We want a ball that plays by itself with puppies and small dogs while the owner is busy. It should roll about unpredictably and now and then hop at least 15 mm off a hard floor. I'd like it pale grey with a honeycomb grip and a paw print that lights up. The owner must be able to start and stop it without opening it, and there should be no open socket, screw or hard projection on the outside for teeth to find. We expect to make 200,000 a year.

It has to suit a small mouth without being swallowed, so keep it between 45 and 58 mm across and no heavier than 85 g. Dogs will chew it: count on a 200 N bite on either side, and the same on whatever starts it. If the owner has to twist anything, assume a strong hand puts 3 N m into it. It gets used indoors and in the garden, covered in slobber, so IP54 when it's closed.

Power is a 3.7 V rechargeable supply, charged from an ordinary USB-C lead. Leave room for a plug grip of 12.5 x 6.5 mm, because people will use whatever lead they have. I want 15 minutes of hard play from a charge and a full recharge within two hours. The shop price has to be around 20 dollars, so aim for a factory cost under 5 dollars, packed. How it's made, and by whom, is up to you.

**Design reasoning**

**What makes a closed ball hop**

An unbalanced mass inside must do two jobs. Turned slowly, it hangs low and the shell rolls. Turned fast, it goes over the top and its pull lifts the ball. I take a 52 mm ball, with 1.5 mm of skin and 2 mm of liner. That leaves a 45 mm cavity.

| Layout | Verdict |
|---|---|
| Wheeled cart in the shell | Rolls, but stays at the bottom and can't whirl |
| Motor fixed in the shell, swinging a weight | Needs 178 / 10.3 = 17 g of steel for the same imbalance. The ball comes to about 83 g against 85, and the swing must clear cell and board |
| Whole core turns, heavy on one side | Motor and weights both count. Chosen |

The motor gives 11 g x 10 mm and two steel weights 7.5 g x 10.3 mm. The cell takes back about 9 g mm, which leaves some 178 g mm.

- Lifting this takes 0.000178 x 9.81 = 1.75 mN m.
- At 1,700 rpm (178 rad/s) it pulls with 0.000178 x 178² = 5.6 N, over seven times the ball's weight.
- One throw then lifts the 73 g ball at 0.000178 x 178 / 0.073 = 0.43 m/s, or 0.43² / (2 x 9.81) = 0.009 m. The floor's rebound must bring the rest of the 15 mm. If it returns half the landing speed to the next throw, the hop is (1.5 x 0.43)² / (2 x 9.81) = 0.021 m. The weights can't grow to help, as motor and housing hem them in.

**One motor, one gear stage**

A brushed 030 motor stalls at 2.5 mN m on this cell. Through 10 and 30 teeth at an assumed 85% it gives 2.5 x 3 x 0.85 = 6.4 mN m, well above 1.75. About 3.4 mN m remains at 1,800 rpm.

Direct drive would leave 2.5 mN m and put the motor on the axis, where its mass adds no imbalance. A 5:1 pair of the same module and pinion puts the motor's axis 15 mm out. Its can would then touch the core's wall even in a 58 mm ball.

The teeth are module 0.5 on 10 mm centres. Reversing at full speed draws 1.6 A, so the motor gives 1.6 / 1.05 x 3 = 4.6 mN m, or 4.6 / 2.5 = 1.8 N at the pinion's teeth.

The core runs in greased plain bearings, acetal in nylon: a 6 mm journal at the drive end and a 10.8 mm bush under the paw. At full whirl each end carries about 2.8 N. With friction at 0.1 that takes 2.8 x 0.1 x (3 + 5.4) = 2.4 mN m of the 3.4, and the overhung drive stub can add up to 1.5. Together that is 3.9, more than the motor has at 1,700 rpm. But friction falls with the square of the speed, so the core settles at about 1,640 rpm: 3.9 x (1,640 / 1,700)² = 3.6 against the motor's 6.4 - (6.4 - 3.4) x 1,640 / 1,800 = 3.7. One throw still gives 9 mm; the friction is assumed, so the whirling speed is to be tested.

If the hop falls short, the drive journal must run in a ball bearing, which saves 2.8 x 0.1 x 3 = 0.8 and the journal's share of the stub's load, 1.5 x 3 / (3 + 2.5) = 0.8 beside the wheel's 5 mm hub. With 2.3 left at 1,700 rpm the core settles at about 1,960, and one throw gives 9 x (1,960 / 1,640)² = 13 mm; the bearing's price has to be worked out.

**Charging a core that turns inside its shell**

A socket in the shell would need sliding contacts to the core. A wireless coil adds cost and doesn't take the owner's lead. So the shell unscrews at its equator and the socket sits on the core, with 12.8 mm of width for the plug. The owner must open the ball for every charge.

The thread is 45 x 1.5 mm. A plain nose centres the halves first. An O-ring on a 43.5 mm neck works radially in a 45.8 mm bore, so its squeeze doesn't depend on how tight the owner screws. Stretched, the cord is 1.47 mm thick in a 1.15 mm gap: 22% squeeze.

Only a hand-tight rim and the ring's grip keep paws and teeth from unscrewing the halves, and the 43 mm core inside is small enough to swallow. They need a catch that the owner must release first, soft outside and good for the 3 N m twist; its shape has to be worked out.

**A button that turning can't upset**

On the polar axis, a finger can reach a switch whichever way the core stands. The skin is unbroken there and pushes a plunger. The switch makes after 0.55 mm of plunger travel and would be solid at 1.05; the plunger lands on the core's cover at 0.8. A bite therefore goes into the cover's boss and roof, about 2 mm thick, not into the switch. If the roof bends in, two ribs meet the board after 0.1 mm to keep it off the switch; what the 0.8 mm board then carries has to be worked out.

**Teeth on the shell**

A soft skin alone can't hold a thread, and a bare hard shell gives no grip. I mould TPU over rigid liners. Away from edges, a point load dents a sphere by about 0.41 F R / (E t²):

- polycarbonate at 2,300 N/mm²: 0.41 x 200 x 23.5 / (2,300 x 4) = 0.2 mm
- nylon at 1,200 N/mm²: 0.4 mm

The core has 1 mm of room there. The equator is weaker: the spigot's wall is only 1.1 mm under the O-ring's groove and 1.0 mm behind the thread, with the core 0.9 mm away. The lower liner also thins to about 1.0 mm at the inner end of its thread.

**Pieces for 200,000 balls**

| Piece | Material | Process and what it asks |
|---|---|---|
| Two skins | TPU | Injection moulded over the liners; four slides for the honeycomb |
| Upper liner | Clear PC | Injection moulded round the pole ring; two slides for thread and groove |
| Lower liner | PA6 | Injection moulded; thread under one turn, with ramp and round crest, strips off its core |
| Core cover | Clear PC | Injection moulded; port open upward, so no slide |
| Housing, cradle, pole ring, pinion, plunger | PA6 | Injection moulded; all open along one axis, so no slides |
| Gear wheel, pole bush | Acetal | Injection moulded; run in nylon |
| Two weights | Mild steel | Sawn from 6 mm bar, zinc plated |
| Motor pad, cell pad, cell cushion | Foam | Die-cut |
| Board | FR4, 0.8 mm | Etched; parts on top |

Tungsten would be smaller than steel bar, but the cost aim decides for steel. Motor, cell, switch, sockets, plugs, O-ring and two 1.7 x 6 screws are bought.

**Power without a wire across a joint**

Everything electric rides in the core. At 1,640 rpm the motor gives 3.7 / (3 x 0.85) = 1.45 mN m and draws about 1.45 / 3 x 1.05 = 0.51 A. A 200 mAh cell then lasts 0.2 / 0.51 x 60 = 23.5 minutes, before the share of reversals and electronics. Charging at 0.2 A takes an hour plus the slow end of the charge.

Two motor leads and three cell leads, all 28 AWG, pass through forks in the cradle to keyed plugs, so a pull doesn't reach the solder. LEDs, controller, charger and motor bridge are planned for the board but not drawn yet. Three LEDs shine through the clear cover and liner into the paw's outline. The controller blocks the motor while USB power is present, and stops it after a second of stall or with the cell above 50 °C.

**Building and opening it**

1. Drop the gear wheel into the housing.
2. Fit motor, pinion and pads to the cradle, and lower it in.
3. Add weights and cell, press the leads into their forks, lay on the board and plug in.
4. Close the cover with two screws, then add the plunger and snap on its bush.
5. Plug the core's square stub into the lower shell and screw on the upper one.

For service, the core lifts out of the open shell and two screws open it.

**Halves that can unscrew, a hop that leans on the floor**

The model still lacks the catch, the board's LEDs and circuits, and the ball bearing. The first two hold up its release; the bearing does so only if the hop falls short in trials.

**Check against the brief**

| Target | Verdict |
|---|---|
| 45 to 58 mm across | Met closed: 52 mm. Not met if the halves come apart: the 43 mm core needs the catch, which is still missing |
| 85 g at most | Met: the parts as sized add up to about 73 g, which leaves 12 g for the catch, the board's missing parts and any ball bearing |
| Rolls unpredictably | To be tested; reversals and pulses, no steering |
| Hop of 15 mm | To be tested; 9 mm from one throw, about 20 mm if the floor returns half the landing speed |
| Grey, honeycomb, lit paw | Grey and honeycomb met: pale grey skins, ten linked cells on each half. The LEDs must still be drawn in; the light's evenness is to be tested |
| Start and stop while closed | To be tested: makes at 0.55 mm, stop at 0.8 mm. Whether tolerances fit in the 0.25 mm between, and how hard a finger must press the skin, has to be worked out |
| No open socket, screw or hard projection | Met: the light band lies 0.5 mm below the surface |
| 200 N bite, sides and button | To be tested; weak spots are the 1.0 mm walls at the thread and the cover's roof, whose stresses must be worked out first |
| 3 N m twist | To be tested; the thread's 45° ramps overlap by 0.6 mm and could climb, so the rims' spread at 3 N m has to be worked out |
| IP54 | To be tested; relies on the O-ring and the skin's bond round the band |
| 3.7 V, USB-C, 12.5 x 6.5 mm grip | Voltage, socket and grip met as drawn: 3.7 V cell, USB-C socket, recess 12.8 mm wide and open above. Its floor is 3.35 mm below the socket's middle, the grip needs 3.25; moulding must hold that 0.1 mm. The charger must still be drawn in |
| 15 minutes of hard play | To be tested; about 23.5 worked out, less what reversals and electronics draw |
| Recharge in two hours | To be tested |
| 200,000 a year | Not shown yet: skins, liners, core and gears are moulded, which suits the number, but cavities and cycle times have to be worked out |
| Under 5 dollars | Not costed: every piece must be priced before release, and the catch comes on top, as does the ball bearing if the hop needs it; served by one brushed motor, plain bearings, steel bar and moulding |

design.py (build123d, millimetres) builds the pieces and their assembly, and ends with product, the parts list, where each made piece names the folder of its shop programs. Its other words: bodies: what moves as one, the first standing still; joins: how the copies of a body hold; joints: a tree, each at 0 in the pose drawn; holds_by: the pair that keeps a setting, or hand, or load; lifted: off the floor for this move; stops: copies that meet at the end of a range; couples: gears, screws, belts and cables; followers: pushed along until they touch; rolls: how it runs on the floor; cables: drawn only; order: each copy with the way it comes from, and how far; show: about six seconds of the product at work; comes_out: pulls right out; along: threaded on before the wire is fixed; yearly: how many are made in a year; spec: the ratings, loads, sizes and flows of such a product; lead: screwed in along its way; drives: what moves each axis. Part 1 of 2:

FILE: design.py
"""Bouncing pet ball: a motor core, heavy on one side, turns against a two-part honeycomb shell."""

import functools
import math

from build123d import *


# Shell and core pieces are built about the ball's centre: z is the polar axis, with the paw at +z.
# In the shell +y points to the toes; in the core +x points to the heavy side.

# ---- Ball
BALL_R = 26
PAW_TURN = 14
SKIN = 1.5
LINER_WALL = 2
LINER_R = BALL_R - SKIN
CAVITY_R = LINER_R - LINER_WALL
DRAFT = 1
RIB_DRAFT = 0.5
BOSS_BLEND, BLEND, RIB_BLEND, SMALL_BLEND = 1, 0.4, 0.3, 0.2  # inside corners of the mouldings
GATE_FLAT, GATE_WELL_D, GATE_WELL = 0.4, 2.4, 0.5  # they keep the gates' scars off the neighbouring pieces

# ---- Honeycomb: a ring of linked cells with four spurs each; corners as (degrees from the pole, degrees from the cell's middle)
CELLS = 10
POLE_SPUR, POLE_CORNER, LINK_CORNER, RIM_CORNER, RIM_SPUR = (46, 10.5), (54, 6.5), (63, 12), (72, 6), (81.5, 14)
GROOVE_W = 0.9
GROOVE_DEPTH = 0.5
GROOVE_DRAFT = 20

# ---- Cap and paw
CAP_EDGE, CAP_GROOVE = 36.5, 41  # the groove's two lips, in degrees from the pole: 31 and 34 across
CAP_SLOPE = 2  # the cap's edge slopes down to the groove's floor over so many degrees
CAP_GROOVE_DEPTH = 0.6
TOES = ((3, 5.7, 12), (7.9, 2.3, 15))  # x, y, outward lean
TOE_A, TOE_B = 2.5, 3.3
PAD_HALF = ((0, 1.5), (2.7, 0.7), (4.6, -1), (6.2, -3.4), (6.8, -5.6), (5.9, -7.8), (3.3, -8.9), (1.3, -8.4), (0, -8))
PAW_DEPTH, PAW_SLOPE = 0.45, 0.35  # toes and pad are sunk, with sloping walls
HEEL_X, HEEL_Y, HEEL_R = 2.9, -4.9, 4  # the pad's two lobes, which the light band follows
PALM_R = 7.3
BAND_GAP = 0.8
BAND_W = 1.7
BAND_DEPTH = 0.5
BRIDGE_W = 5.8  # the band is open at the heel

# ---- The halves meet flush at the equator: the paw half's spigot screws into the other, 45 x 1.5, with a pilot and a seal
# The nylon half is sized as conditioned in room air.
PITCH = 1.5
THREAD_R = 22.5
THREAD_DEPTH = 0.8
THREAD_CLEAR = 0.2
THREAD_RAMP, THREAD_BACK, THREAD_CREST = 45, 15, 0.2  # a cap's thread: its round crest and ramp strip off the mould's core
MALE_ARC, FEMALE_ARC = 400, 355  # both unbroken
THREAD_Z, THREAD_START = 4.2, 45
RUN_IN = 30  # the threads' ends rise from their roots at this angle
SPIGOT_R = THREAD_R - THREAD_DEPTH
SPIGOT_BORE_R = 20.55
SPIGOT_H = 7.6  # its plain nose centres the halves before the threads meet
THREAD_BORE_L = 6.2
SEAL_BORE, SEAL_CORD = 42, 1.5  # O-ring 42 x 1.5, greased, stretched 3.6% and squeezed 22%
SEAL_NECK_R, SEAL_GLAND, SEAL_GROOVE_Z, SEAL_GROOVE_W = 21.75, 1.15, 0.6, 1.9
SEAL_BEAD = 0.5
SEAL_MOUTH, SEAL_CONE = 0.4, 1.2  # a lead-in of 18 degrees, whose mouth is wider than the ring
LEAD_IN = 0.3

# ---- Core
CORE_R = 21.5
CORE_WAIST_R = 19.7
CORE_WALL, CORE_FLOOR = 1.2, 1.5
CORE_FLAT = 18
CEILING, ROOF_EAVE = 15.9, 15.7
SPLIT_Z = 2
POST_X, POST_Y, POST_D = -2.6, 16.5, 5.6
POST_SPIGOT_D, POST_SPIGOT_H = 3.6, 1
POST_HOLLOW_W = POST_D - 2 * CORE_WALL
SCREW_D, SCREW_L, SCREW_HEAD_D, SCREW_HEAD_H = 1.7, 6, 3.2, 1.4
PILOT_D, PILOT_L = 1.4, 5.6
HOLLOW_TOP = SPLIT_Z + POST_SPIGOT_H - PILOT_L - CORE_WALL
SCREW_Z = SPLIT_Z + POST_SPIGOT_H + 1.3
WELL_D = 3.6
SEAT_RING_R, SEAT_RING_W = 13.6, 1
RIB_T, TALL_RIB_T = 1.2, 1.35

# ---- Pole bearings, all acetal in nylon with silicone grease, and drive square
RUN_CLEAR = 0.2
END_FLOAT = 0.2
FIT = 0.2  # between pieces that lie still in each other
SQUARE, SQUARE_CLEAR, SQUARE_L = 4.5, 0.1, 4.6
SOCKET_D, SOCKET_Z = 9.4, -18.5
CROWN_SLOPE, CROWN_DEPTH, SOCKET_MOUTH_D = 0.6, 2.2, 8.2  # stub and socket end in ramps, which turn the square into line
REST_R, REST_GAP = 6, 0.3  # this ring keeps the core upright in the open half, and takes a fall on the far pole
WHEEL_BORE_D = 6.2
POLE_BORE_D = 11  # the skin spans it, and gives under a finger
POLE_SKIN_R = LINER_R - PAW_DEPTH  # there the skin is thickened inward, so that the sunk pad keeps the full wall
BUSH_WALL, BUSH_FLANGE_D, BUSH_FLANGE_T, BUSH_TOP, BUSH_NOSE, BUSH_GRIP = 1, 17, 0.8, 22.8, 0.5, 0.08
HOOK_X, HOOK_T, HOOK_W, HOOK_BARB, HOOK_NOSE, HOOK_GAP = 5.7, 0.8, 2, 0.4, 1.1, 0.5  # two hooks snap the bush through the cover's roof, bent 3.4%, and key it
HOOK_ROOT, HOOK_Z, HOOK_TURNS = 19.3, CEILING - 0.1, (0, 180)
BUSH_BORE_D = POLE_BORE_D - RUN_CLEAR - 2 * BUSH_WALL
POLE_HUB_D, POLE_HUB_Z = 16.6, CORE_FLAT + BUSH_FLANGE_T + END_FLOAT
FUNNEL_W, FUNNEL_H = 2.1, 1.8  # with the bush's nose it catches a core that leans 2.6 off the axis
RING_WALL, RING_KEY, RING_KEY_Z, RING_KEY_T = 1.1, 0.4, 20.9, 0.9  # the nylon ring in which the bush runs; an eight-sided collar keys it in the liner

# ---- Gears
MODULE, PINION_TEETH, WHEEL_TEETH, PRESSURE_ANGLE = 0.5, 10, 30, 20
SHIFT = 0.3  # outward on the pinion, inward on the wheel
DEDENDUM, PINION_THINNED, WHEEL_THINNED = 1.5, 0.05, 0.11  # shafts 0.15 nearer: backlash 0.04, tip clearance 0.1; 0.2 further apart: contact ratio 1.08
MOTOR_X = MODULE * (PINION_TEETH + WHEEL_TEETH) / 2
WHEEL_Z, WHEEL_FACE, WHEEL_WEB = -14.5, 2.6, 1
WHEEL_RIM_D, WHEEL_COLLAR_D, WHEEL_COLLAR_H = 10.4, 8, 0.3
WHEEL_HUB_D, WHEEL_HUB_TOP, WHEEL_HOLLOW_D = 5, -11.6, 2.4
PINION_Z, PINION_L, PINION_END = -14.8, 3.3, 0.8
PINION_GRIP = 0.08

# ---- Motor of the 030 size, cell 601725, weights and pads
FLOOR_Z = -10
MOTOR_D, MOTOR_FLATS, MOTOR_L = 15.5, 12, 19
MOTOR_BOSS_D, MOTOR_BOSS_H, MOTOR_CAP_D, MOTOR_CAP_H = 6, 1.3, 4.5, 1.2
MOTOR_STOP_R, MOTOR_STOP_TURN, MOTOR_PLAY = 12.2, 31, 0.1  # two ribs of the cover reach past the board to the motor's end
SHAFT_D = 1.5
SHAFT_L = FLOOR_Z - PINION_Z - PINION_END
TAG_X, TAG_Y = 3, 4.2
CELL_T, CELL_L, CELL_H, CELL_EDGE = 6, 26, 17, 2  # with its protection circuit; 27 x 17.5 at most, and 6.5 thick when old
WEIGHT_D, WEIGHT_L = 6, 17
WEIGHT_X, WEIGHT_Y, WEIGHT_Z = 10.3, 11, -8.4
PAD_CORNER = 1
MOTOR_PAD_BACK, MOTOR_PAD_FRONT, MOTOR_PAD_W, MOTOR_PAD_SLOT, MOTOR_PAD_T = -5.4, 1.9, 10.8, 4.8, 3
CELL_PAD_W, CELL_PAD_H, CELL_PAD_T, CELL_PAD_FITTED = 18, 13, 2, 1.3
CUSHION_L, CUSHION_T = 10, 5  # between the cell's edge and the board
CRADLE_R, CRADLE_LAND = 17.2, 0.6
POCKET_TOP, WALL_TOP = 1.5, 8
MOTOR_WALL_X, MOTOR_WALL_Y = MOTOR_X - MOTOR_FLATS / 2 - FIT / 2 - TALL_RIB_T, 14.5
CELL_X = MOTOR_WALL_X - CELL_PAD_FITTED - CELL_T / 2
GUSSET_Y, GUSSET_FOOT = 5, -13  # they carry the cell's back wall out to the cradle's seat

# ---- Board, sockets and leads
BOARD_Z, BOARD_T, BOARD_R = 11, 0.8, 15.8
BOARD_TOP = BOARD_Z + BOARD_T
CLAMP_R, CLAMP_TURNS = 14, (0, 78, -78, 120, -120)  # ribs of the cover clamp the board on the cradle, and the cradle on its seat
BOARD_STOP = (-0.6, 0.6, 4.2, 5.8)  # x0, x1, y0, y1: on each side of the switch, they keep it clear of a roof that is bitten in
LED_CIRCLE_R = 10  # three LEDs turn under the light band
PEG_X, PEG_Y, PEG_D, BOARD_POST_D = -6.4, 11.3, 1.4, 2.9
USB_MOUTH_X, USB_W, USB_H, USB_L = -13, 8.94, 3.26, 6.8  # USB Type-C receptacle
PORT_W, PORT_H, PORT_DRAFT = 12.8, 6.7, 3  # takes the USB Type-C plug's grip, 12.5 x 6.5
PORT_Z = BOARD_TOP + USB_H / 2 - PORT_H / 2
ACH_X, ACH_Y = 5.9, 8.9  # JST ACH, 1.2 mm pitch, on top of the board: the motor's at +y, the cell's at -y
ACH_PITCH, ACH_HIGH, ACH_BACK, ACH_FRONT = 1.2, 1.4, -2, 2.3
ACH_SLOT_L, ACH_SLOT_H, ACH_GRIP = 3.5, 1.2, 0.04
LEAD_D, MOTOR_LEADS, CELL_LEADS = 0.6, 2, 3
FORK_X, FORK_Y, FORK_Z = 5.1, 11, 8.2  # forks of the cradle grip the leads, and the board closes them
NOTCH_W, NOTCH_Y = 3.3, 12.4  # the leads come up round the board's edge

# ---- Button: the plunger lands on the cover after the switch has made and before it is solid
SWITCH_L, SWITCH_W, SWITCH_BODY_H, SWITCH_H, STEM_D = 4.7, 3.5, 1.6, 2.5, 2.2
SWITCH_MAKES, SWITCH_TRAVEL = 0.4, 0.9
SKIN_GAP, PLUNGER_PLAY = 0.25, 0.15
BUTTON_TRAVEL = PLUNGER_PLAY + (SWITCH_MAKES + SWITCH_TRAVEL) / 2
PLUNGER_D, HEAD_D, FLANGE_D, FLANGE_T, FLANGE_TOP = 3, 7, 8.4, 0.9, 21.9
POLE_BOSS_TOP = FLANGE_TOP - FLANGE_T - BUTTON_TRAVEL


# ---------------------------------------------------------------- shared forms

ON_BASE = (Align.CENTER, Align.CENTER, Align.MIN)


def across(radius, z):
    """Radius of a sphere's section at height z (or its height at that radius)."""
    return math.sqrt(radius**2 - z**2)


def lean(height, angle=DRAFT):
    return abs(height) * math.tan(math.radians(angle))


def meridian(radius, polar):
    """A point (r, z) so many degrees from the pole."""
    return radius * math.sin(math.radians(polar)), radius * math.cos(math.radians(polar))


def turned(*steps):
    """A solid of revolution about z. A step is a corner (r, z), or (r, z, R) if an arc of radius R leads to it."""
    with BuildPart() as form:
        with BuildSketch(Plane.XZ) as section:
            with BuildLine():
                for a, b in zip(steps, (*steps[1:], steps[0])):
                    RadiusArc(a[:2], b[:2], b[2]) if len(b) > 2 else Line(a[:2], b)
            make_face()
        revolve(section.sketch, Axis.Z)
    return form.part


def circles(form, *corners):
    """The edges that these corners (r, z) of a turned form make."""
    return [e for e in form.edges().filter_by(GeomType.CIRCLE) if any(math.dist((e.radius, e.arc_center.Z), corner) < 0.01 for corner in corners)]


def dome(radius):
    with BuildPart() as form:
        Sphere(radius, arc_size1=0, align=None)
    return form.part


def rib(x0, x1, y0, y1, root, tip):
    """A drafted rib that has these sizes at its root."""
    with BuildPart() as form:
        with BuildSketch(Plane.XY.offset(root)) as foot:
            with Locations(((x0 + x1) / 2, (y0 + y1) / 2)):
                Rectangle(abs(x1 - x0), abs(y1 - y0))
        extrude(foot.sketch, abs(tip - root), dir=(0, 0, math.copysign(1, tip - root)), taper=RIB_DRAFT)
    return form.part


def bay(width, z0, z1, draft=DRAFT):
    """A U about the screw post on the +y side, open toward the wall; this wide at z0, and narrower at z1, or wider if the draft is negative."""
    half = (width / 2, width / 2 - math.copysign(lean(z1 - z0, draft), draft))
    with BuildPart() as form:
        with Locations((POST_X, POST_Y, (z0 + z1) / 2)):
            Cone(*(half if z1 > z0 else half[::-1]), abs(z1 - z0))
        with BuildSketch(Plane.XZ.offset(-POST_Y)) as section:
            Polygon((POST_X - half[0], z0), (POST_X + half[0], z0), (POST_X + half[1], z1), (POST_X - half[1], z1), align=None)
        extrude(section.sketch, 5, dir=(0, 1, 0))
    return form.part


def both_sides(form):
    return [form, form.mirror(Plane.XZ)]


def crown(tip):
    """Two vees along the drive square's diagonals, with their edges at this height."""
    half = SOCKET_MOUTH_D / 2
    with BuildPart() as vees:
        for turn in (45, -45):
            with BuildSketch(Plane.XZ.rotated((0, 0, turn))) as section:
                Polygon((0, tip), (half, tip + half * CROWN_SLOPE * math.sqrt(2)), (half, tip + 2 * SQUARE_L), (-half, tip + 2 * SQUARE_L),
                        (-half, tip + half * CROWN_SLOPE * math.sqrt(2)), align=None)
            extrude(section.sketch, half + 1, both=True)
    return vees.part


# ---------------------------------------------------------------- shell

def land(*corners):
    """A field of skin between grooves, with sloping flanks."""
    points = [Vector(meridian(BALL_R, polar)[0], 0, meridian(BALL_R, polar)[1]).rotate(Axis.Z, turn) for polar, turn in corners]
    middle, root = sum(points, Vector()) / len(points), 1.3
    plane = Plane(middle, z_dir=middle)
    with BuildPart() as form:
        with BuildSketch(plane.offset(-root)) as foot:
            Polygon(*[tuple(plane.to_local_coords(p))[:2] for p in points], align=None)
            offset(amount=lean(root, GROOVE_DRAFT) - GROOVE_W / 2, kind=Kind.INTERSECTION)
        extrude(foot.sketch, 2.5 * root, dir=plane.z_dir, taper=GROOVE_DRAFT)
    return form.part


@functools.cache
def honeycomb():
    """The grooves of one half: a belt round the ball, less the fields that stay."""
    left = lambda corner: (corner[0], -corner[1])
    next_cell = lambda corner: (corner[0], 360 / CELLS - corner[1])
    run_out = lambda corner, spur: tuple(s + (s - c) / 4 for c, s in zip(corner, spur))
    a, b, c, d, e = run_out(POLE_CORNER, POLE_SPUR), POLE_CORNER, LINK_CORNER, RIM_CORNER, run_out(RIM_CORNER, RIM_SPUR)
    fields = [
        land(b, left(b), left(c), left(d), d, c),  # the closed cell
        land(a, left(a), left(b), b),  # between its spurs
        land(d, left(d), left(e), e),
        land(next_cell(a), a, b, c, next_cell(c), next_cell(b)),  # the open cells beside its link
        land(next_cell(c), c, d, e, next_cell(e), next_cell(d)),
    ]
    floor, top = BALL_R - GROOVE_DEPTH, BALL_R + 0.1
    with BuildPart() as grooves:
        add(turned((*meridian(floor, POLE_SPUR[0]), -floor), meridian(top, POLE_SPUR[0]), (*meridian(top, RIM_SPUR[0]), top), meridian(floor, RIM_SPUR[0])))
        with PolarLocations(0, CELLS):
            add(fields, mode=Mode.SUBTRACT)
    return grooves.part


@functools.cache
def plain_skin():
    """A half of the skin with its honeycomb and the groove round its cap."""
    floor, top = BALL_R - CAP_GROOVE_DEPTH, BALL_R + CAP_GROOVE_DEPTH
    with BuildPart() as skin:
        add(dome(BALL_R))
        add(honeycomb(), mode=Mode.SUBTRACT)
        add(turned(meridian(top, CAP_EDGE - CAP_SLOPE), meridian(top, CAP_GROOVE + 0.2), meridian(floor, CAP_GROOVE - 0.2), (*meridian(floor, CAP_EDGE + CAP_SLOPE), -floor)),
            mode=Mode.SUBTRACT)
        add(dome(LINER_R), mode=Mode.SUBTRACT)
    return skin.part


def paw_field(grown):
    """Toes and heel, grown by so much and run together."""
    with BuildSketch() as field:
        Circle(PALM_R)
        for side in (1, -1):
            with Locations((side * HEEL_X, HEEL_Y)):
                Circle(HEEL_R + grown)
            for x, y, tilt in TOES:
                with Locations((side * x, y)):
                    Ellipse(TOE_A + grown, TOE_B + grown, rotation=-side * tilt)
    return field.sketch


@functools.cache
def band_outline():
    with BuildSketch() as band:
        add(paw_field(BAND_GAP + BAND_W))
        add(paw_field(BAND_GAP), mode=Mode.SUBTRACT)
        Rectangle(BRIDGE_W, BALL_R, align=(Align.CENTER, Align.MAX), mode=Mode.SUBTRACT)
        fillet([v for v in band.vertices() if v.Y < 0 and abs(abs(v.X) - BRIDGE_W / 2) < 0.01], 0.8)
    return band.sketch


def make_upper_skin():
    bore = POLE_BORE_D / 2
    with BuildPart() as prints:
        with BuildSketch(Plane.XY.offset(CAVITY_R)):
            with BuildLine():
                Spline(*PAD_HALF, *[(-x, y) for x, y in reversed(PAD_HALF[1:-1])], periodic=True)
            make_face()
            for side in (1, -1):
                for x, y, tilt in TOES:
                    with Locations((side * x, y)):
                        Ellipse(TOE_A, TOE_B, rotation=-side * tilt)
        extrude(amount=8, dir=(0, 0, 1))
        Sphere(BALL_R - PAW_DEPTH, rotation=(90, 0, 0), mode=Mode.SUBTRACT)
        chamfer(prints.faces().filter_by(GeomType.SPHERE).edges(), PAW_SLOPE)
    with BuildPart() as skin:
        add(plain_skin())
        add(turned((0, POLE_SKIN_R), (bore, across(POLE_SKIN_R, bore), POLE_SKIN_R), (bore, LINER_R), (0, LINER_R + 0.2)))  # over the button
        add(prints.part, mode=Mode.SUBTRACT)
        extrude(band_outline(), BALL_R + 1, dir=(0, 0, 1), mode=Mode.SUBTRACT)  # the light band's window
    return skin.part


def make_lower_skin():
    # The far cap is plain
    with BuildPart() as skin:
        add(plain_skin(), rotation=(180, 0, 0))
    return skin.part


def thread(root_r, crest_r, z, arc):
    """A thread between these radii that begins so far below the equator, with a run-in at each end. The two threads bear on their ramps."""
    outward, lengths = math.copysign(1, crest_r - root_r), 4
    pitch_r, sunk = THREAD_R - (THREAD_DEPTH - THREAD_CLEAR) / 2, root_r - 0.1 * outward
    half = lambda r, flank: (PITCH - THREAD_CLEAR) / 4 - outward * (r - pitch_r) * math.tan(math.radians(flank))
    ramp, back = (lambda r: z - outward * half(r, THREAD_RAMP)), (lambda r: z + outward * half(r, THREAD_BACK))
    with BuildPart() as length:
        with BuildLine() as path:
            Helix(PITCH, PITCH * arc / lengths / 360, pitch_r, center=(0, 0, z))
        with BuildSketch(Plane.XZ) as section:
            Polygon((sunk, ramp(sunk)), (crest_r, ramp(crest_r)), (crest_r, back(crest_r)), (sunk, back(sunk)), align=None)
            fillet([v for v in section.vertices() if abs(v.X - crest_r) < 0.01], THREAD_CREST)
        sweep(section.sketch, path.line, is_frenet=True)
    along = lambda angle: Pos(0, 0, PITCH * angle / 360) * Rot(0, 0, THREAD_START + angle)
    with BuildPart() as turns:
        with Locations(*[along(k * arc / lengths) for k in range(lengths)]):
            add(length.part)
        for end, way in ((0, -outward), (arc, outward)):
            with Locations(along(end) * Pos(sunk, 0, (ramp(sunk) + back(sunk)) / 2) * Rot(0, 0, way * RUN_IN)):
                Box(2, 4, PITCH - 0.02, align=(Align.MIN if outward > 0 else Align.MAX, Align.CENTER, Align.CENTER), mode=Mode.SUBTRACT)
    return turns.part.rotate(Axis.X, 180)


def make_lower_liner():
    # Seal bore, thread, pilot bore, the core's rest and the drive socket
    seal, bore, pilot = SEAL_NECK_R + SEAL_GLAND, THREAD_R + THREAD_CLEAR, SPIGOT_R + THREAD_CLEAR
    groove_end, ledge_z, rest_z = -SEAL_GROOVE_Z - SEAL_GROOVE_W, -SPIGOT_H - 2 * FIT, -CORE_FLAT - REST_GAP
    bore_end, pilot_end = (bore - lean(4, RIB_DRAFT), -THREAD_BORE_L), (pilot - 0.02, -SPIGOT_H - FIT)
    feet = [(r, -across(CAVITY_R, r)) for r in (REST_R + RIB_T + 0.1, REST_R - 0.1, SOCKET_D / 2 + 0.1)]
    with BuildPart() as ramps:
        add(crown(SOCKET_Z - CROWN_DEPTH))
        add(turned((0, SOCKET_Z), (SOCKET_MOUTH_D / 2, SOCKET_Z), (SOCKET_MOUTH_D / 2 - 0.8, SOCKET_Z - CROWN_DEPTH - 0.5), (0, SOCKET_Z - CROWN_DEPTH - 0.5)), mode=Mode.INTERSECT)
    with BuildPart() as liner:
        add(turned((0, -LINER_R), (LINER_R, 0, -LINER_R), (seal + SEAL_MOUTH, 0), (seal + 0.01, -SEAL_CONE), (seal - 0.01, groove_end), (bore, groove_end - 0.4), bore_end,
                   (pilot, -THREAD_BORE_L - 0.7), pilot_end, (across(CAVITY_R, ledge_z), ledge_z), (*feet[0], CAVITY_R), (REST_R + RIB_T, rest_z), (REST_R, rest_z),
                   feet[1], (*feet[2], CAVITY_R), (SOCKET_D / 2, SOCKET_Z), (0, SOCKET_Z)))
        fillet(circles(liner, feet[0]), BOSS_BLEND)
        fillet(circles(liner, *feet[1:]), BLEND)
        fillet(circles(liner, bore_end, pilot_end), SMALL_BLEND)
        add(thread(bore, pilot, THREAD_Z - (PITCH - THREAD_CLEAR) / 2 - 0.01, FEMALE_ARC))
        with BuildSketch(Plane.XY.offset(SOCKET_Z)):
            RectangleRounded(SQUARE + SQUARE_CLEAR, SQUARE + SQUARE_CLEAR, 0.3)
        extrude(amount=-SQUARE_L, mode=Mode.SUBTRACT)
        add(ramps.part, mode=Mode.SUBTRACT)
        with BuildSketch(Plane.XY.offset(SOCKET_Z - SQUARE_L)):  # well under the wheel's gate
            Circle(GATE_WELL_D / 2)
        extrude(amount=-GATE_WELL, taper=45, mode=Mode.SUBTRACT)
    return liner.part


def ring_outside():
    outer = POLE_BORE_D / 2 + RING_WALL
    with BuildPart() as form:
        with Locations((0, 0, POLE_HUB_Z)):
            Cylinder(outer, BUSH_TOP - POLE_HUB_Z, align=ON_BASE)
        with BuildSketch(Plane.XY.offset(RING_KEY_Z)):
            RegularPolygon(outer + RING_KEY, 8, major_radius=False, rotation=22.5)
        extrude(amount=RING_KEY_T)
    return form.part


def make_pole_ring():
    # Its lead-in carries on the liner's funnel
    bore = POLE_BORE_D / 2
    with BuildPart() as ring:
        add(ring_outside())
        add(turned((0, POLE_HUB_Z), (bore + FUNNEL_W, POLE_HUB_Z), (bore, POLE_HUB_Z + FUNNEL_H), (bore, BUSH_TOP), (0, BUSH_TOP)), mode=Mode.SUBTRACT)
    return ring.part


def make_upper_liner():
    # Threaded spigot, O-ring groove and the pole's hub with its funnel
    neck, collar, journal = SEAL_NECK_R, THREAD_R + THREAD_CLEAR, POLE_BORE_D / 2
    groove, groove_end, waist_z = -SEAL_GROOVE_Z, -SEAL_GROOVE_Z - SEAL_GROOVE_W, across(CAVITY_R, SPIGOT_BORE_R)
    bead_end, mouth = groove_end - SEAL_BEAD, SPIGOT_BORE_R + lean(SPIGOT_H + waist_z, RIB_DRAFT)
    hub_foot = (POLE_HUB_D / 2 + 0.1, across(CAVITY_R, POLE_HUB_D / 2 + 0.1))
    with BuildPart() as band:  # the light band: a rib that stands in the skin's window, frosted on top
        extrude(band_outline(), BALL_R, dir=(0, 0, 1))
        add(dome(BALL_R - BAND_DEPTH), mode=Mode.INTERSECT)
        add(dome(LINER_R - 0.5), mode=Mode.SUBTRACT)
    with BuildPart() as liner:
        add(turned((journal, across(LINER_R, journal)), (LINER_R, 0, LINER_R), (collar, 0), (collar, groove), (neck, groove), (neck, groove_end), (THREAD_R, groove_end),
                   (THREAD_R, bead_end + 0.1), (SPIGOT_R, bead_end), (SPIGOT_R, 0.5 - SPIGOT_H), (SPIGOT_R - LEAD_IN, -SPIGOT_H), (mouth + 0.2, -SPIGOT_H), (mouth, 0.5 - SPIGOT_H),
                   (SPIGOT_BORE_R, waist_z), (*hub_foot, -CAVITY_R), (POLE_HUB_D / 2, POLE_HUB_Z), (journal + FUNNEL_W, POLE_HUB_Z),
                   (journal, POLE_HUB_Z + FUNNEL_H)))
        add(ring_outside(), mode=Mode.SUBTRACT)
        fillet(circles(liner, hub_foot), BOSS_BLEND)
        fillet(circles(liner, (neck, groove), (neck, groove_end)), BLEND)
        fillet(circles(liner, (SPIGOT_R, bead_end)), SMALL_BLEND)
        add(band.part)
        add(thread(SPIGOT_R, THREAD_R, THREAD_Z, MALE_ARC))
    return liner.part


def make_o_ring():
    with BuildPart() as ring:  # as it is stretched on its neck
        Torus(SEAL_NECK_R + SEAL_CORD / 2, SEAL_CORD / 2)
    return ring.part


# ---------------------------------------------------------------- core

def core_form(side, inset=0.0):
    """The outside of the housing (side -1) or the cover (side 1), or a face so far inside it."""
    radius, waist, flat = CORE_R - inset, CORE_WAIST_R - inset, CORE_FLAT - inset
    shoulder = waist - lean(side * across(radius, waist) - SPLIT_Z)
    return turned((0, SPLIT_Z), (waist, SPLIT_Z), (shoulder, side * across(radius, shoulder)), (across(radius, flat), side * flat, -side * radius), (0, side * flat))


def make_core_housing():
    bearing_top = WHEEL_Z - WHEEL_COLLAR_H - END_FLOAT
    bore, seat_z, floor = WHEEL_BORE_D / 2, FLOOR_Z - CORE_WALL, CORE_FLOOR - CORE_FLAT
    with BuildPart() as room:
        add(core_form(-1, CORE_WALL))
        add(turned((0, -CORE_FLAT), (CORE_R, -CORE_FLAT), (CORE_R, floor), (CORE_R / 2, floor), (bore + 1.4, bearing_top - 0.3), (bore + 1, bearing_top), (0, bearing_top)),
            mode=Mode.SUBTRACT)  # floor and the wheel's bearing
        add(turned((SEAT_RING_R - 0.1, -CORE_FLAT), (SEAT_RING_R + SEAT_RING_W + 0.1, -CORE_FLAT), (SEAT_RING_R + SEAT_RING_W, seat_z), (SEAT_RING_R, seat_z)),
            mode=Mode.SUBTRACT)  # the gear case's wall, which the cradle sits on
        fillet([e for e in room.edges() if e.is_closed and e.center().Z < seat_z - 1 and abs(e.center().Z - bearing_top) > 0.01], BLEND)  # their roots
        add(both_sides(bay(POST_D, SPLIT_Z, -CORE_FLAT, -RIB_DRAFT)), mode=Mode.SUBTRACT)  # screw posts
        add(rib(MOTOR_X + (MOTOR_FLATS + FIT) / 2, CORE_R, -RIB_T / 2, RIB_T / 2, -14, SPLIT_Z - 1), mode=Mode.SUBTRACT)  # backs the motor
    with BuildPart() as housing:
        add(core_form(-1))
        add(room.part, mode=Mode.SUBTRACT)
        add(both_sides(bay(POST_HOLLOW_W, HOLLOW_TOP, -CORE_FLAT, -RIB_DRAFT)), mode=Mode.SUBTRACT)  # cores the posts out
        add(turned((0, -CORE_FLAT), (bore, -CORE_FLAT), (bore, bearing_top - LEAD_IN), (bore + LEAD_IN, bearing_top), (0, bearing_top)), mode=Mode.SUBTRACT)
        with Locations((POST_X, POST_Y, SPLIT_Z), (POST_X, -POST_Y, SPLIT_Z)):
            add(turned((0, 0), (POST_SPIGOT_D / 2, 0), (POST_SPIGOT_D / 2, POST_SPIGOT_H - LEAD_IN), (POST_SPIGOT_D / 2 - LEAD_IN, POST_SPIGOT_H), (0, POST_SPIGOT_H)))
            with Locations((0, 0, POST_SPIGOT_H)):
                Cylinder(PILOT_D / 2, PILOT_L, align=(Align.CENTER, Align.CENTER, Align.MAX), mode=Mode.SUBTRACT)
    return housing.part


def port_recess(grown=0.0):
    """The room for the charging plug, or a form so much larger."""
    with BuildPart() as recess:
        with BuildSketch(Plane.XY.offset(PORT_Z - grown)) as floor:
            with Locations((USB_MOUTH_X - 0.2 + grown, 0)):
                RectangleRounded(12, PORT_W + 2 * grown, 0.5 + grown, align=(Align.MAX, Align.CENTER))
        extrude(floor.sketch, 12, taper=-PORT_DRAFT)
    return recess.part


def port_window():
    """The notch in the recess's back wall, open below, that comes down over the socket."""
    top = BOARD_TOP + USB_H + FIT
    with BuildPart() as window:
        with BuildSketch(Plane.YZ.offset(USB_MOUTH_X - 0.3)) as arch:
            with Locations((0, top)):
                Trapezoid(USB_W + 0.5, top - PORT_Z + 2, 90 - DRAFT, align=(Align.CENTER, Align.MAX))
            fillet(arch.vertices().group_by(Axis.Y)[-1], 1.3)
        extrude(arch.sketch, 2.5)
    return window.part


def at_hooks(x0, x1, width, z0, z1):
    """A block of these sizes at each of the bush's hooks."""
    with BuildPart() as blocks:
        with Locations(*[Rot(0, 0, turn) * Pos((x0 + x1) / 2, 0, (z0 + z1) / 2) for turn in HOOK_TURNS]):
            Box(x1 - x0, width, z1 - z0)
    return blocks.part


def hook_reliefs():
    return at_hooks(BUSH_BORE_D / 2 - HOOK_GAP, HOOK_X + HOOK_GAP, HOOK_W + 2 * HOOK_GAP, CORE_FLAT, HOOK_ROOT)


def make_core_cover():
    boss, bore, wall = (BUSH_BORE_D + BUSH_GRIP) / 2, (PLUNGER_D + RUN_CLEAR) / 2, (POST_D - WELL_D) / 2
    hollow, guide_z = boss - CORE_WALL - 0.2, POLE_BOSS_TOP - 2
    over_weight = math.degrees(math.atan2(WEIGHT_Y, WEIGHT_X))
    with BuildPart() as room:
        add(core_form(1, CORE_WALL))
        add(turned((0, guide_z), (hollow - 0.1, guide_z), (hollow, CEILING), (across(CORE_R - CORE_WALL, ROOF_EAVE), ROOF_EAVE), (CORE_R, ROOF_EAVE), (CORE_R, CORE_R), (0, CORE_R)),
            mode=Mode.SUBTRACT)  # a thick roof, which takes a bite or a fall on the paw
        add(turned((0, CEILING), (hollow, CEILING), (hollow - 0.1, guide_z), (0, guide_z)))  # inside the boss
        fillet(circles(room, (hollow - 0.1, guide_z)), BLEND)
        add(both_sides(bay(POST_D, SPLIT_Z, CORE_FLAT, -DRAFT)), mode=Mode.SUBTRACT)
        add(port_recess(wall), mode=Mode.SUBTRACT)
        with Locations(*[Rot(0, 0, turn) for turn in CLAMP_TURNS]):  # ribs that clamp the board
            add(rib(CLAMP_R, CORE_R, -RIB_T / 2, RIB_T / 2, CORE_FLAT, BOARD_TOP), mode=Mode.SUBTRACT)
        with Locations(Rot(0, 0, MOTOR_STOP_TURN), Rot(0, 0, -MOTOR_STOP_TURN)):  # ribs that hold the motor down
            add(rib(MOTOR_STOP_R, CORE_R, -TALL_RIB_T / 2, TALL_RIB_T / 2, CORE_FLAT, FLOOR_Z + MOTOR_L + MOTOR_PLAY), mode=Mode.SUBTRACT)
        with Locations(Rot(0, 0, over_weight), Rot(0, 0, -over_weight)):  # ribs that close the weights' pockets
            add(rib(BOARD_R + 0.3, CORE_R, -RIB_T / 2, RIB_T / 2, CORE_FLAT, WEIGHT_Z + WEIGHT_L + FIT), mode=Mode.SUBTRACT)
        add(both_sides(rib(*BOARD_STOP, CORE_FLAT, BOARD_TOP + FIT / 2)), mode=Mode.SUBTRACT)
    with BuildPart() as cover:
        add(core_form(1))
        add(turned((0, CORE_FLAT), (boss, CORE_FLAT), (boss, POLE_BOSS_TOP - LEAD_IN), (boss - LEAD_IN, POLE_BOSS_TOP), (0, POLE_BOSS_TOP)))  # the bush's seat and the button's stop
        fillet(circles(cover, (boss, CORE_FLAT)), RIB_BLEND)
        add(room.part, mode=Mode.SUBTRACT)
        add(turned((0, guide_z), (bore + 0.02, guide_z), (bore, POLE_BOSS_TOP - LEAD_IN), (bore + LEAD_IN, POLE_BOSS_TOP), (0, POLE_BOSS_TOP)), mode=Mode.SUBTRACT)  # the plunger's guide
        add(at_hooks(boss + 0.02, HOOK_X + FIT / 4, HOOK_W + FIT, HOOK_Z, HOOK_ROOT), mode=Mode.SUBTRACT)
        add(both_sides(bay(WELL_D, SCREW_Z, CORE_FLAT, -DRAFT)), mode=Mode.SUBTRACT)  # screw wells
        with Locations((POST_X, POST_Y, SPLIT_Z), (POST_X, -POST_Y, SPLIT_Z)):
            Cylinder(POST_SPIGOT_D / 2 + FIT / 2, POST_SPIGOT_H, align=ON_BASE, mode=Mode.SUBTRACT)
            Cylinder(SCREW_D / 2 + 0.15, SCREW_Z - SPLIT_Z, align=ON_BASE, mode=Mode.SUBTRACT)
        add(port_recess(), mode=Mode.SUBTRACT)
        add(port_window(), mode=Mode.SUBTRACT)
    return cover.part


def make_pole_bush():
    # Journal and thrust flange at the paw's pole; its lip keeps the plunger in
    journal, bore, lip, flange = (POLE_BORE_D - RUN_CLEAR) / 2, BUSH_BORE_D / 2, (HEAD_D + RUN_CLEAR) / 2, BUSH_FLANGE_D / 2
    shoulder, back, barb, tip = (journal + 0.03, CORE_FLAT + BUSH_FLANGE_T), HOOK_X - HOOK_T, HOOK_X + HOOK_BARB, HOOK_Z - FIT - HOOK_NOSE
    with BuildPart() as bush:
        add(turned((bore + BLEND, CORE_FLAT), (flange, CORE_FLAT), (flange - 0.05, shoulder[1]), shoulder, (journal - 0.01, BUSH_TOP - BUSH_NOSE), (journal - BUSH_NOSE, BUSH_TOP),
                   (lip, BUSH_TOP), (lip, FLANGE_TOP + 0.15), (lip + 0.15, FLANGE_TOP), (bore - 0.03, FLANGE_TOP), (bore, POLE_BOSS_TOP), (bore, CORE_FLAT + BLEND)))
        fillet(circles(bush, shoulder), BLEND)
        fillet(circles(bush, (bore - 0.03, FLANGE_TOP)), 0.1)
        add(hook_reliefs(), mode=Mode.SUBTRACT)
        for turn in HOOK_TURNS:
            with BuildSketch(Plane.XZ.rotated((0, 0, turn))) as hook:
                Polygon((back, tip), (HOOK_X - FIT, tip), (barb, HOOK_Z - FIT), (barb, HOOK_Z), (HOOK_X, HOOK_Z), (HOOK_X, HOOK_ROOT), (back, HOOK_ROOT + 1.5), align=None)
            extrude(hook.sketch, HOOK_W / 2, both=True)
    return bush.part


def pocket_walls():
    """The walls round the motor and the two weights beside it. The housing's wall closes them outside."""
    high, draft = POCKET_TOP - FLOOR_Z, lean(POCKET_TOP - FLOOR_Z, RIB_DRAFT)
    pockets = [((MOTOR_X, 0, FLOOR_Z), (MOTOR_D + FIT) / 2), *[((WEIGHT_X, s * WEIGHT_Y, FLOOR_Z), (WEIGHT_D + FIT / 2) / 2) for s in (1, -1)]]
    outward = Pos(WEIGHT_X, WEIGHT_Y) * Rot(0, 0, math.degrees(math.atan2(WEIGHT_Y, WEIGHT_X)))
    with BuildPart() as walls:
        for place, radius in pockets:
            with Locations(place):
                Cone(radius + RIB_T, radius + RIB_T - draft, high, align=ON_BASE)
        add(rib(MOTOR_WALL_X + 0.5, MOTOR_X + 4.8, -CORE_R, CORE_R, FLOOR_Z, BOARD_Z), mode=Mode.INTERSECT)
        add(turned((0, FLOOR_Z), (CRADLE_R - 0.1, FLOOR_Z), (CRADLE_R - 0.1 - draft, POCKET_TOP), (0, POCKET_TOP)), mode=Mode.INTERSECT)
        for place, radius in pockets:
            with Locations(place):
                add(turned((0, 0), (radius, 0), (radius + draft, high - 2 * LEAD_IN), (radius + draft + LEAD_IN, high), (0, high)), mode=Mode.SUBTRACT)
        add(both_sides(rib(WEIGHT_X - 2.3, WEIGHT_X + 2.3, MOTOR_D / 4, WEIGHT_Y, POCKET_TOP, FLOOR_Z)), mode=Mode.SUBTRACT)  # no thin web between the pockets
        add(both_sides(outward * rib(0, WEIGHT_D, -2.9, 2.9, POCKET_TOP, FLOOR_Z)), mode=Mode.SUBTRACT)
    return walls.part


def cell_wall():
    """The wall behind the cell, with its gussets and a lead-in."""
    face = CELL_X - CELL_T / 2
    back = face - TALL_RIB_T
    with BuildPart() as wall:
        with Locations((0, -GUSSET_Y), (0, GUSSET_Y)):
            add(rib(GUSSET_FOOT, face - 0.5, -RIB_T / 2, RIB_T / 2, FLOOR_Z, WALL_TOP))
        add(rib(back, face, -PEG_Y, PEG_Y, FLOOR_Z, WALL_TOP))
        with BuildSketch(Plane.XZ) as slopes:
            Polygon((GUSSET_FOOT - 1, FLOOR_Z - 1), (back - 1, WALL_TOP + 1), (GUSSET_FOOT - 1, WALL_TOP + 1), align=None)
            Polygon((face, WALL_TOP - 2), (face, WALL_TOP), (face - 0.6, WALL_TOP), align=None)
        extrude(slopes.sketch, PEG_Y, both=True, mode=Mode.SUBTRACT)
    return wall.part


def make_cradle():
    under, wall_back = FLOOR_Z - CORE_WALL, MOTOR_WALL_X + TALL_RIB_T
    bearing, bearing_z = WHEEL_HUB_D / 2, WHEEL_Z + WHEEL_WEB + END_FLOAT
    pilot = SEAT_RING_R + SEAT_RING_W + FIT / 2
    post_top = BOARD_POST_D / 2 - lean(BOARD_Z - FLOOR_Z, RIB_DRAFT)
    with BuildPart() as cradle:
        add(turned((0, FLOOR_Z), (CRADLE_R, FLOOR_Z), (CRADLE_R, FLOOR_Z - CRADLE_LAND), (CRADLE_R - 0.5, under), (pilot + 1, under), (pilot + 0.9, under - 1), (pilot + LEAD_IN, under - 1),
                   (pilot, under - 1 + LEAD_IN), (pilot, under), (bearing + 1.1, under), (bearing + 1, bearing_z), (bearing + 0.2, bearing_z),
                   (bearing, bearing_z + LEAD_IN), (bearing, under), (0, under)))  # floor, pilot lip and the wheel's upper bearing
        fillet(circles(cradle, (pilot + 1, under), (bearing + 1.1, under)), BLEND)
        add(rib(MOTOR_WALL_X, wall_back, -MOTOR_WALL_Y, MOTOR_WALL_Y, FLOOR_Z, BOARD_Z))  # between motor and cell; its ends are seats of the board
        add(rib(MOTOR_WALL_X - 1, wall_back + 1, RIB_T - FORK_Y, FORK_Y - RIB_T, BOARD_Z, WALL_TOP), mode=Mode.SUBTRACT)
        add(cell_wall())
        with Locations((PEG_X, PEG_Y), (PEG_X, -PEG_Y)):  # the board's posts
            add(turned((0, FLOOR_Z), (BOARD_POST_D / 2, FLOOR_Z), (post_top, BOARD_Z), (PEG_D / 2, BOARD_Z), (PEG_D / 2, BOARD_TOP),
                       (PEG_D / 2 - LEAD_IN, BOARD_TOP + 0.5), (0, BOARD_TOP + 0.5)))
        add(pocket_walls())
        for s, leads in ((1, MOTOR_LEADS), (-1, CELL_LEADS)):
            slit = leads * LEAD_D / 2
            add(rib(MOTOR_WALL_X + 0.5, WEIGHT_X - WEIGHT_D / 2 - FIT, s * FORK_Y - TALL_RIB_T / 2, s * FORK_Y + TALL_RIB_T / 2, FLOOR_Z, BOARD_Z))  # lead fork
            with BuildSketch(Plane.XZ.offset(-s * FORK_Y)) as fork:
                Polygon(*[(FORK_X + x, z) for x, z in ((slit, FORK_Z), (slit + 0.03, BOARD_Z - 0.6), (slit + LEAD_IN, BOARD_Z), (-slit - LEAD_IN, BOARD_Z),
                                                       (-slit - 0.03, BOARD_Z - 0.6), (-slit, FORK_Z))], align=None)
            extrude(fork.sketch, TALL_RIB_T, both=True, mode=Mode.SUBTRACT)
            add(rib(WEIGHT_X - WEIGHT_D / 2 - 0.5, WEIGHT_X + 1.5, s * WEIGHT_Y - 0.5, s * WEIGHT_Y + 0.5, FLOOR_Z, WEIGHT_Z))  # the weight stands on it
        add(both_sides(bay(POST_D + 3 * FIT, FLOOR_Z, under - 2, -DRAFT)), mode=Mode.SUBTRACT)  # keys it on the screw posts, which also end the cell's pocket
        with Locations((MOTOR_X + MOTOR_FLATS / 2 - FIT, 0, FLOOR_Z)):
            Box(4, RIB_T + 2 * FIT, 4, align=(Align.MIN, Align.CENTER, Align.CENTER), mode=Mode.SUBTRACT)
        with Locations((MOTOR_X, 0, FLOOR_Z)):
            Cylinder(MOTOR_BOSS_D / 2 + 0.025, 2 * CORE_WALL, mode=Mode.SUBTRACT)  # a close fit: it sets the gears' centres
        with Locations((GATE_FLAT - CRADLE_R, 0, FLOOR_Z)):  # flat for the gate
            Box(2 * GATE_FLAT, CRADLE_R, 3 * CORE_WALL, align=(Align.MAX, Align.CENTER, Align.CENTER), mode=Mode.SUBTRACT)
    return cradle.part


def gear_outline(teeth, shift, thinned):
    """Involute spur teeth, the first on +x."""
    angle = math.radians(PRESSURE_ANGLE)
    pitch = MODULE * teeth / 2
    base, tip, root = pitch * math.cos(angle), pitch + MODULE * (1 + shift), pitch - MODULE * (DEDENDUM - shift)
    involute = lambda a: math.tan(a) - a
    thick = MODULE * (math.pi / 2 + 2 * shift * math.tan(angle)) - thinned
    half = lambda r: thick / (2 * pitch) + involute(angle) - involute(math.acos(min(1, base / r)))
    radii = [base + (tip - base) * (k / 5) ** 1.5 for k in range(6)]
    at = lambda r, a: (r * math.cos(a), r * math.sin(a))
    with BuildSketch() as outline:
        with BuildLine():
            for k in range(teeth):
                a, step = 2 * math.pi * k / teeth, 2 * math.pi / teeth
                for side in (-1, 1):
                    Line(at(root, a + side * half(base)), at(base, a + side * half(base)))
                    Spline(*[at(r, a + side * half(r)) for r in radii])
                ThreePointArc(at(tip, a - half(tip)), at(tip, a), at(tip, a + half(tip)))
                ThreePointArc(at(root, a + half(base)), at(root, a + step / 2), at(root, a + step - half(base)))
        make_face()
        fillet([v for v in outline.vertices() if math.hypot(v.X, v.Y) < root + 0.01], 0.3 * MODULE)
    return outline.sketch


def make_gear_wheel():
    web_top, hub, journal, collar = WHEEL_Z + WHEEL_WEB, (WHEEL_HUB_D - RUN_CLEAR) / 2, (WHEEL_BORE_D - RUN_CLEAR) / 2, WHEEL_COLLAR_D / 2
    with BuildPart() as stub:
        with BuildSketch(Plane.XY.offset(SOCKET_Z)):
            RectangleRounded(SQUARE, SQUARE, 0.6)
        extrude(amount=-SQUARE_L)
        add(crown(SOCKET_Z - SQUARE_L - 0.1), mode=Mode.INTERSECT)  # pointed at its four corners
    with BuildPart() as wheel:
        with BuildSketch(Plane.XY.offset(WHEEL_Z)):
            add(gear_outline(WHEEL_TEETH, -SHIFT, WHEEL_THINNED))
        extrude(amount=WHEEL_FACE)
        with BuildSketch(Plane.XY.offset(WHEEL_Z + WHEEL_FACE)):
            Circle(WHEEL_RIM_D / 2)
        extrude(amount=WHEEL_WEB - WHEEL_FACE, taper=3, mode=Mode.SUBTRACT)
        add(turned((0, SOCKET_Z), (journal - 0.05, SOCKET_Z), (journal, SOCKET_Z + LEAD_IN), (journal, WHEEL_Z - WHEEL_COLLAR_H), (collar, WHEEL_Z - WHEEL_COLLAR_H),
                   (collar, web_top), (hub, web_top), (hub, WHEEL_HUB_TOP - 0.2), (hub - LEAD_IN, WHEEL_HUB_TOP), (0, WHEEL_HUB_TOP)))
        fillet(circles(wheel, (WHEEL_RIM_D / 2 - lean(WHEEL_FACE - WHEEL_WEB, 3), web_top)), BLEND)
        fillet(circles(wheel, (journal, WHEEL_Z - WHEEL_COLLAR_H), (collar, WHEEL_Z), (hub, web_top)), SMALL_BLEND)
        add(stub.part)
        with BuildSketch(Plane.XY.offset(WHEEL_HUB_TOP)):
            Circle(WHEEL_HOLLOW_D / 2)
        extrude(amount=SOCKET_Z - 2 - WHEEL_HUB_TOP, taper=DRAFT, mode=Mode.SUBTRACT)
    return wheel.part


def make_pinion():
    bore = (SHAFT_D - PINION_GRIP) / 2
    with BuildPart() as pinion:
        extrude(gear_outline(PINION_TEETH, SHIFT, PINION_THINNED), PINION_L, dir=(0, 0, 1))
        add(turned((0, PINION_END), (bore, PINION_END), (bore, PINION_L - LEAD_IN), (bore + 0.15, PINION_L), (0, PINION_L)), mode=Mode.SUBTRACT)
    return pinion.part


def make_plunger():
    # Its broad head backs the skin; its flange stops on the bush's lip one way and on the cover's boss the other
    foot, crest, shank, head, under = BOARD_TOP + SWITCH_H + PLUNGER_PLAY, POLE_SKIN_R - SKIN_GAP, PLUNGER_D / 2, HEAD_D / 2, FLANGE_TOP - FLANGE_T
    rim = (head - 0.02, across(crest, head - 0.02))
    with BuildPart() as plunger:
        add(turned((0, foot), (STEM_D / 2, foot), (shank - 0.03, CEILING + 1), (shank + 0.01, under), (FLANGE_D / 2, under), (FLANGE_D / 2 - 0.05, FLANGE_TOP),
                   (head + 0.01, FLANGE_TOP), rim, (0, crest, -crest)))
        fillet(circles(plunger, rim), 0.5)
        fillet(circles(plunger, (shank + 0.01, under)), RIB_BLEND)
        with Locations((FLANGE_D / 2 - GATE_FLAT, 0, under)):  # flat for the gate
            Box(2 * GATE_FLAT, FLANGE_D, 3 * FLANGE_T, align=(Align.MIN, Align.CENTER, Align.CENTER), mode=Mode.SUBTRACT)
    return plunger.part


def make_weight():
    with BuildPart() as weight:
        Cylinder(WEIGHT_D / 2, WEIGHT_L, align=ON_BASE)
    return weight.part


def make_motor_pad():
    with BuildPart() as pad:
        with BuildSketch() as outline:
            with Locations((MOTOR_PAD_BACK, 0)):
                Rectangle(MOTOR_PAD_FRONT - MOTOR_PAD_BACK, MOTOR_PAD_W, align=(Align.MIN, Align.CENTER))
            SlotCenterPoint((MOTOR_PAD_SLOT, 0), (0, 0), MOTOR_PAD_SLOT, mode=Mode.SUBTRACT)  # clears the motor's bearing cap
            fillet([v for v in outline.vertices() if min(abs(v.X - MOTOR_PAD_BACK), abs(v.X - MOTOR_PAD_FRONT)) < 0.01], PAD_CORNER)
        extrude(amount=MOTOR_PAD_T)
    return pad.part


def make_cell_pad():
    with BuildPart() as pad:
        with BuildSketch():
            RectangleRounded(CELL_PAD_H, CELL_PAD_W, PAD_CORNER)
        extrude(amount=CELL_PAD_T)
    return pad.part


def make_cell_cushion():
    with BuildPart() as cushion:
        with BuildSketch():
            RectangleRounded(CELL_T, CUSHION_L, PAD_CORNER)
        extrude(amount=CUSHION_T)
    return cushion.part


def make_board():
    edge = USB_MOUTH_X + 1.2
    with BuildPart() as board:
        with BuildSketch() as outline:
            Circle(BOARD_R)
            with Locations((edge, 0)):  # clears the port's walls
                Rectangle(8, PORT_W + 3.2, align=(Align.MAX, Align.CENTER), mode=Mode.SUBTRACT)
            with Locations((POST_X, POST_Y), (POST_X, -POST_Y)):
                Circle(POST_D / 2 + 0.6, mode=Mode.SUBTRACT)
            for s in (1, -1):
                with Locations((ACH_X, s * (NOTCH_Y + 3))):  # for the leads
                    Rectangle(NOTCH_W, 6, mode=Mode.SUBTRACT)
                with Locations(Rot(0, 0, s * MOTOR_STOP_TURN) * Pos(MOTOR_STOP_R - 2 * FIT, 0)):  # for the ribs that hold the motor
                    Rectangle(6, TALL_RIB_T + 3 * FIT, align=(Align.MIN, Align.CENTER), mode=Mode.SUBTRACT)
            fillet([v for v in outline.vertices() if abs(v.Y) > 0.01], 0.5)
            with Locations((PEG_X, PEG_Y), (PEG_X, -PEG_Y)):
                Circle((PEG_D + FIT) / 2, mode=Mode.SUBTRACT)
        extrude(amount=BOARD_T)
    return board.part


# ---------------------------------------------------------------- bought parts

def make_motor():
    with BuildPart() as can:
        with BuildSketch():
            Circle(MOTOR_D / 2)
            Rectangle(MOTOR_FLATS, MOTOR_D + 1, mode=Mode.INTERSECT)
        extrude(amount=MOTOR_L)
        chamfer(can.edges().group_by(Axis.Z)[0], LEAD_IN)
        with Locations((0, 0, -MOTOR_BOSS_H)):
            Cylinder(MOTOR_BOSS_D / 2, MOTOR_BOSS_H, align=ON_BASE)
        chamfer(can.edges().group_by(Axis.Z)[0], LEAD_IN)
        with Locations((0, 0, MOTOR_L)):
            Cylinder(MOTOR_CAP_D / 2, MOTOR_CAP_H, align=ON_BASE)
            with Locations((TAG_X, TAG_Y), (TAG_X, -TAG_Y)):  # solder tags
                Box(1.2, 0.3, MOTOR_CAP_H, align=ON_BASE)
        with Locations((0, 0, -MOTOR_BOSS_H)):
            Cylinder(SHAFT_D / 2 + 0.02, MOTOR_BOSS_H + MOTOR_L, align=ON_BASE, mode=Mode.SUBTRACT)
    return can.part


def make_motor_shaft():
    with BuildPart() as shaft:
        with Locations((0, 0, -SHAFT_L)):
            Cylinder(SHAFT_D / 2, SHAFT_L + MOTOR_L - FIT, align=ON_BASE)
        chamfer(shaft.edges().group_by(Axis.Z)[0], 0.15)
    return shaft.part


def make_cell():
    with BuildPart() as cell:
        Box(CELL_T, CELL_L, CELL_H, align=ON_BASE)
        fillet(cell.edges().filter_by(Axis.Y), CELL_EDGE)
    return cell.part

def make_screw():
    with BuildPart() as screw:
        add(turned((0, -SCREW_L), (0.15, -SCREW_L), (SCREW_D / 2, 0.8 * SCREW_D - SCREW_L), (SCREW_D / 2, 0), (SCREW_HEAD_D / 2, 0), (SCREW_HEAD_D / 2, 0.8),
                   (1.1, SCREW_HEAD_H, -0.9), (0, SCREW_HEAD_H)))
        with BuildSketch(Plane.XY.offset(SCREW_HEAD_H)):
            Rectangle(1.8, 0.4)
            Rectangle(0.4, 1.8)
        extrude(amount=-0.8, mode=Mode.SUBTRACT)
    return screw.part


def make_switch():
    with BuildPart() as switch:
        Box(SWITCH_W, SWITCH_L, SWITCH_BODY_H, align=ON_BASE)
        with GridLocations(1.7, SWITCH_L + 0.7, 2, 2):
            Box(0.6, 0.8, 0.2, align=ON_BASE)
        with Locations((0, 0, 0.2)):
            Cylinder(STEM_D / 2 + 0.05, SWITCH_H, align=ON_BASE, mode=Mode.SUBTRACT)
    return switch.part


def make_switch_stem():
    with BuildPart() as stem:
        with Locations((0, 0, 0.2 + SWITCH_TRAVEL)):
            Cylinder(STEM_D / 2, SWITCH_H - 0.2 - SWITCH_TRAVEL, align=ON_BASE)
    return stem.part


def make_usb_socket():
    """Its mouth lies at x = 0 and faces -x."""
    with BuildPart() as socket:
        mouth = Plane.YZ.shift_origin((0, 0, USB_H / 2))
        with BuildSketch(mouth):
            RectangleRounded(USB_W, USB_H, 1.4)
        extrude(amount=USB_L)
        with BuildSketch(mouth):
            RectangleRounded(8.34, 2.56, 1.2)
        extrude(amount=6.2, mode=Mode.SUBTRACT)
        with Locations((1.5, 0, USB_H / 2)):
            Box(5, 6.7, 0.7, align=(Align.MIN, Align.CENTER, Align.CENTER))
    return socket.part


def ach_plug(ways, grip=0.0):
    """JST ACH lead plug, in its header's coordinates: it is pressed in from above, and its leads leave toward +y."""
    with BuildPart() as plug:
        with BuildSketch(Plane.XY.offset(ACH_HIGH)):
            with Locations((0, ACH_FRONT - ACH_SLOT_L / 2)):
                Rectangle(ways * ACH_PITCH - 0.2 + grip, ACH_SLOT_L)
                Rectangle(ways * ACH_PITCH + 0.8 + grip, ACH_SLOT_L - 1.4 + grip)  # its shoulders take a pull on the leads
        extrude(amount=-ACH_SLOT_H)
    return plug.part


def ach_socket(ways):
    with BuildPart() as socket:
        with Locations((0, (ACH_BACK + ACH_FRONT) / 2)):
            Box(ways * ACH_PITCH + 1.8, ACH_FRONT - ACH_BACK, ACH_HIGH, align=ON_BASE)
        add(ach_plug(ways), mode=Mode.SUBTRACT)
    return socket.part


def make_motor_socket():
    return ach_socket(MOTOR_LEADS)


def make_motor_plug():
    return ach_plug(MOTOR_LEADS, ACH_GRIP)


def make_cell_socket():
    return ach_socket(CELL_LEADS)


def make_cell_plug():
    return ach_plug(CELL_LEADS, ACH_GRIP)


# ---------------------------------------------------------------- the ball as it lies: axis level, paw toward -y, heavy side down

LYING = Pos(0, 0, BALL_R) * Rot(90, 0, 0)
SHELL = LYING * Rot(0, 0, -PAW_TURN)
CORE = LYING * Rot(0, 0, -90)
MOTOR = CORE * Pos(MOTOR_X, 0, FLOOR_Z) * Rot(0, 0, 180)  # tags toward the axis
PINION_TURN = 180 + 180 / PINION_TEETH - (90 - PAW_TURN) * WHEEL_TEETH / PINION_TEETH  # in mesh with the wheel
MOTOR_SOCKET = CORE * Pos(ACH_X, ACH_Y, BOARD_TOP)
CELL_SOCKET = CORE * Pos(ACH_X, -ACH_Y, BOARD_TOP) * Rot(0, 0, 180)

if __name__ == "__main__":
    weight, screw = make_weight(), make_screw()
    assembly = Compound(children=[
        CORE * make_core_housing(),  # Core housing-1
        CORE * make_cradle(),  # Cradle-1
        CORE * make_core_cover(),  # Core cover-1
        *[CORE * Pos(POST_X, s * POST_Y, SCREW_Z) * screw for s in (1, -1)],  # Screw
        *[CORE * Pos(WEIGHT_X, s * WEIGHT_Y, WEIGHT_Z) * weight for s in (1, -1)],  # Weight
        MOTOR * make_motor(),  # Motor-1
        MOTOR * make_motor_shaft(),  # Motor shaft-1
        CORE * Pos(MOTOR_X, 0, PINION_Z) * Rot(0, 0, PINION_TURN) * make_pinion(),  # Pinion-1
        MOTOR * Pos(0, 0, MOTOR_L) * make_motor_pad(),  # Motor pad-1
        CORE * Pos(CELL_X, 0, FLOOR_Z) * make_cell(),  # Cell-1
        CORE * Pos(MOTOR_WALL_X, 0, FLOOR_Z) * Rot(0, RIB_DRAFT - 90, 0) * Pos(CELL_H / 2, 0, 0) * make_cell_pad(),  # Cell pad-1
        CORE * Pos(CELL_X, 0, BOARD_Z - CUSHION_T) * make_cell_cushion(),  # Cell cushion-1
        CORE * Pos(0, 0, BOARD_Z) * make_board(),  # Board-1
        CORE * Pos(USB_MOUTH_X, 0, BOARD_TOP) * make_usb_socket(),  # USB socket-1
        CORE * Pos(0, 0, BOARD_TOP) * make_switch(),  # Switch-1
        CORE * Pos(0, 0, BOARD_TOP) * make_switch_stem(),  # Switch stem-1
        MOTOR_SOCKET * make_motor_socket(),  # Motor socket-1
        MOTOR_SOCKET * make_motor_plug(),  # Motor plug-1
        CELL_SOCKET * make_cell_socket(),  # Cell socket-1
        CELL_SOCKET * make_cell_plug(),  # Cell plug-1
        CORE * make_plunger(),  # Plunger-1
        CORE * make_pole_bush(),  # Pole bush-1
        SHELL * make_gear_wheel(),  # Gear wheel-1
        SHELL * make_lower_liner(),  # Lower liner-1
        SHELL * make_lower_skin(),  # Lower skin-1
        SHELL * Pos(0, 0, -SEAL_GROOVE_Z - SEAL_GROOVE_W / 2) * make_o_ring(),  # O-ring-1
        SHELL * make_pole_ring(),  # Pole ring-1
        SHELL * make_upper_liner(),  # Upper liner-1
        SHELL * make_upper_skin(),  # Upper skin-1
    ])


def spot(x, y, z):
    """A point of the core, in the product's frame."""
    return [round(v, 2) for v in (CORE * Pos(x, y, z)).position]


def lead(colour, *points):
    """A lead in the core through (place, heading) pairs."""
    return {"d": LEAD_D, "finish": f"{colour} plastic", "through": [["core", spot(*p), [a - b for a, b in zip(spot(*way), spot(0, 0, 0))]] for p, way in points]}
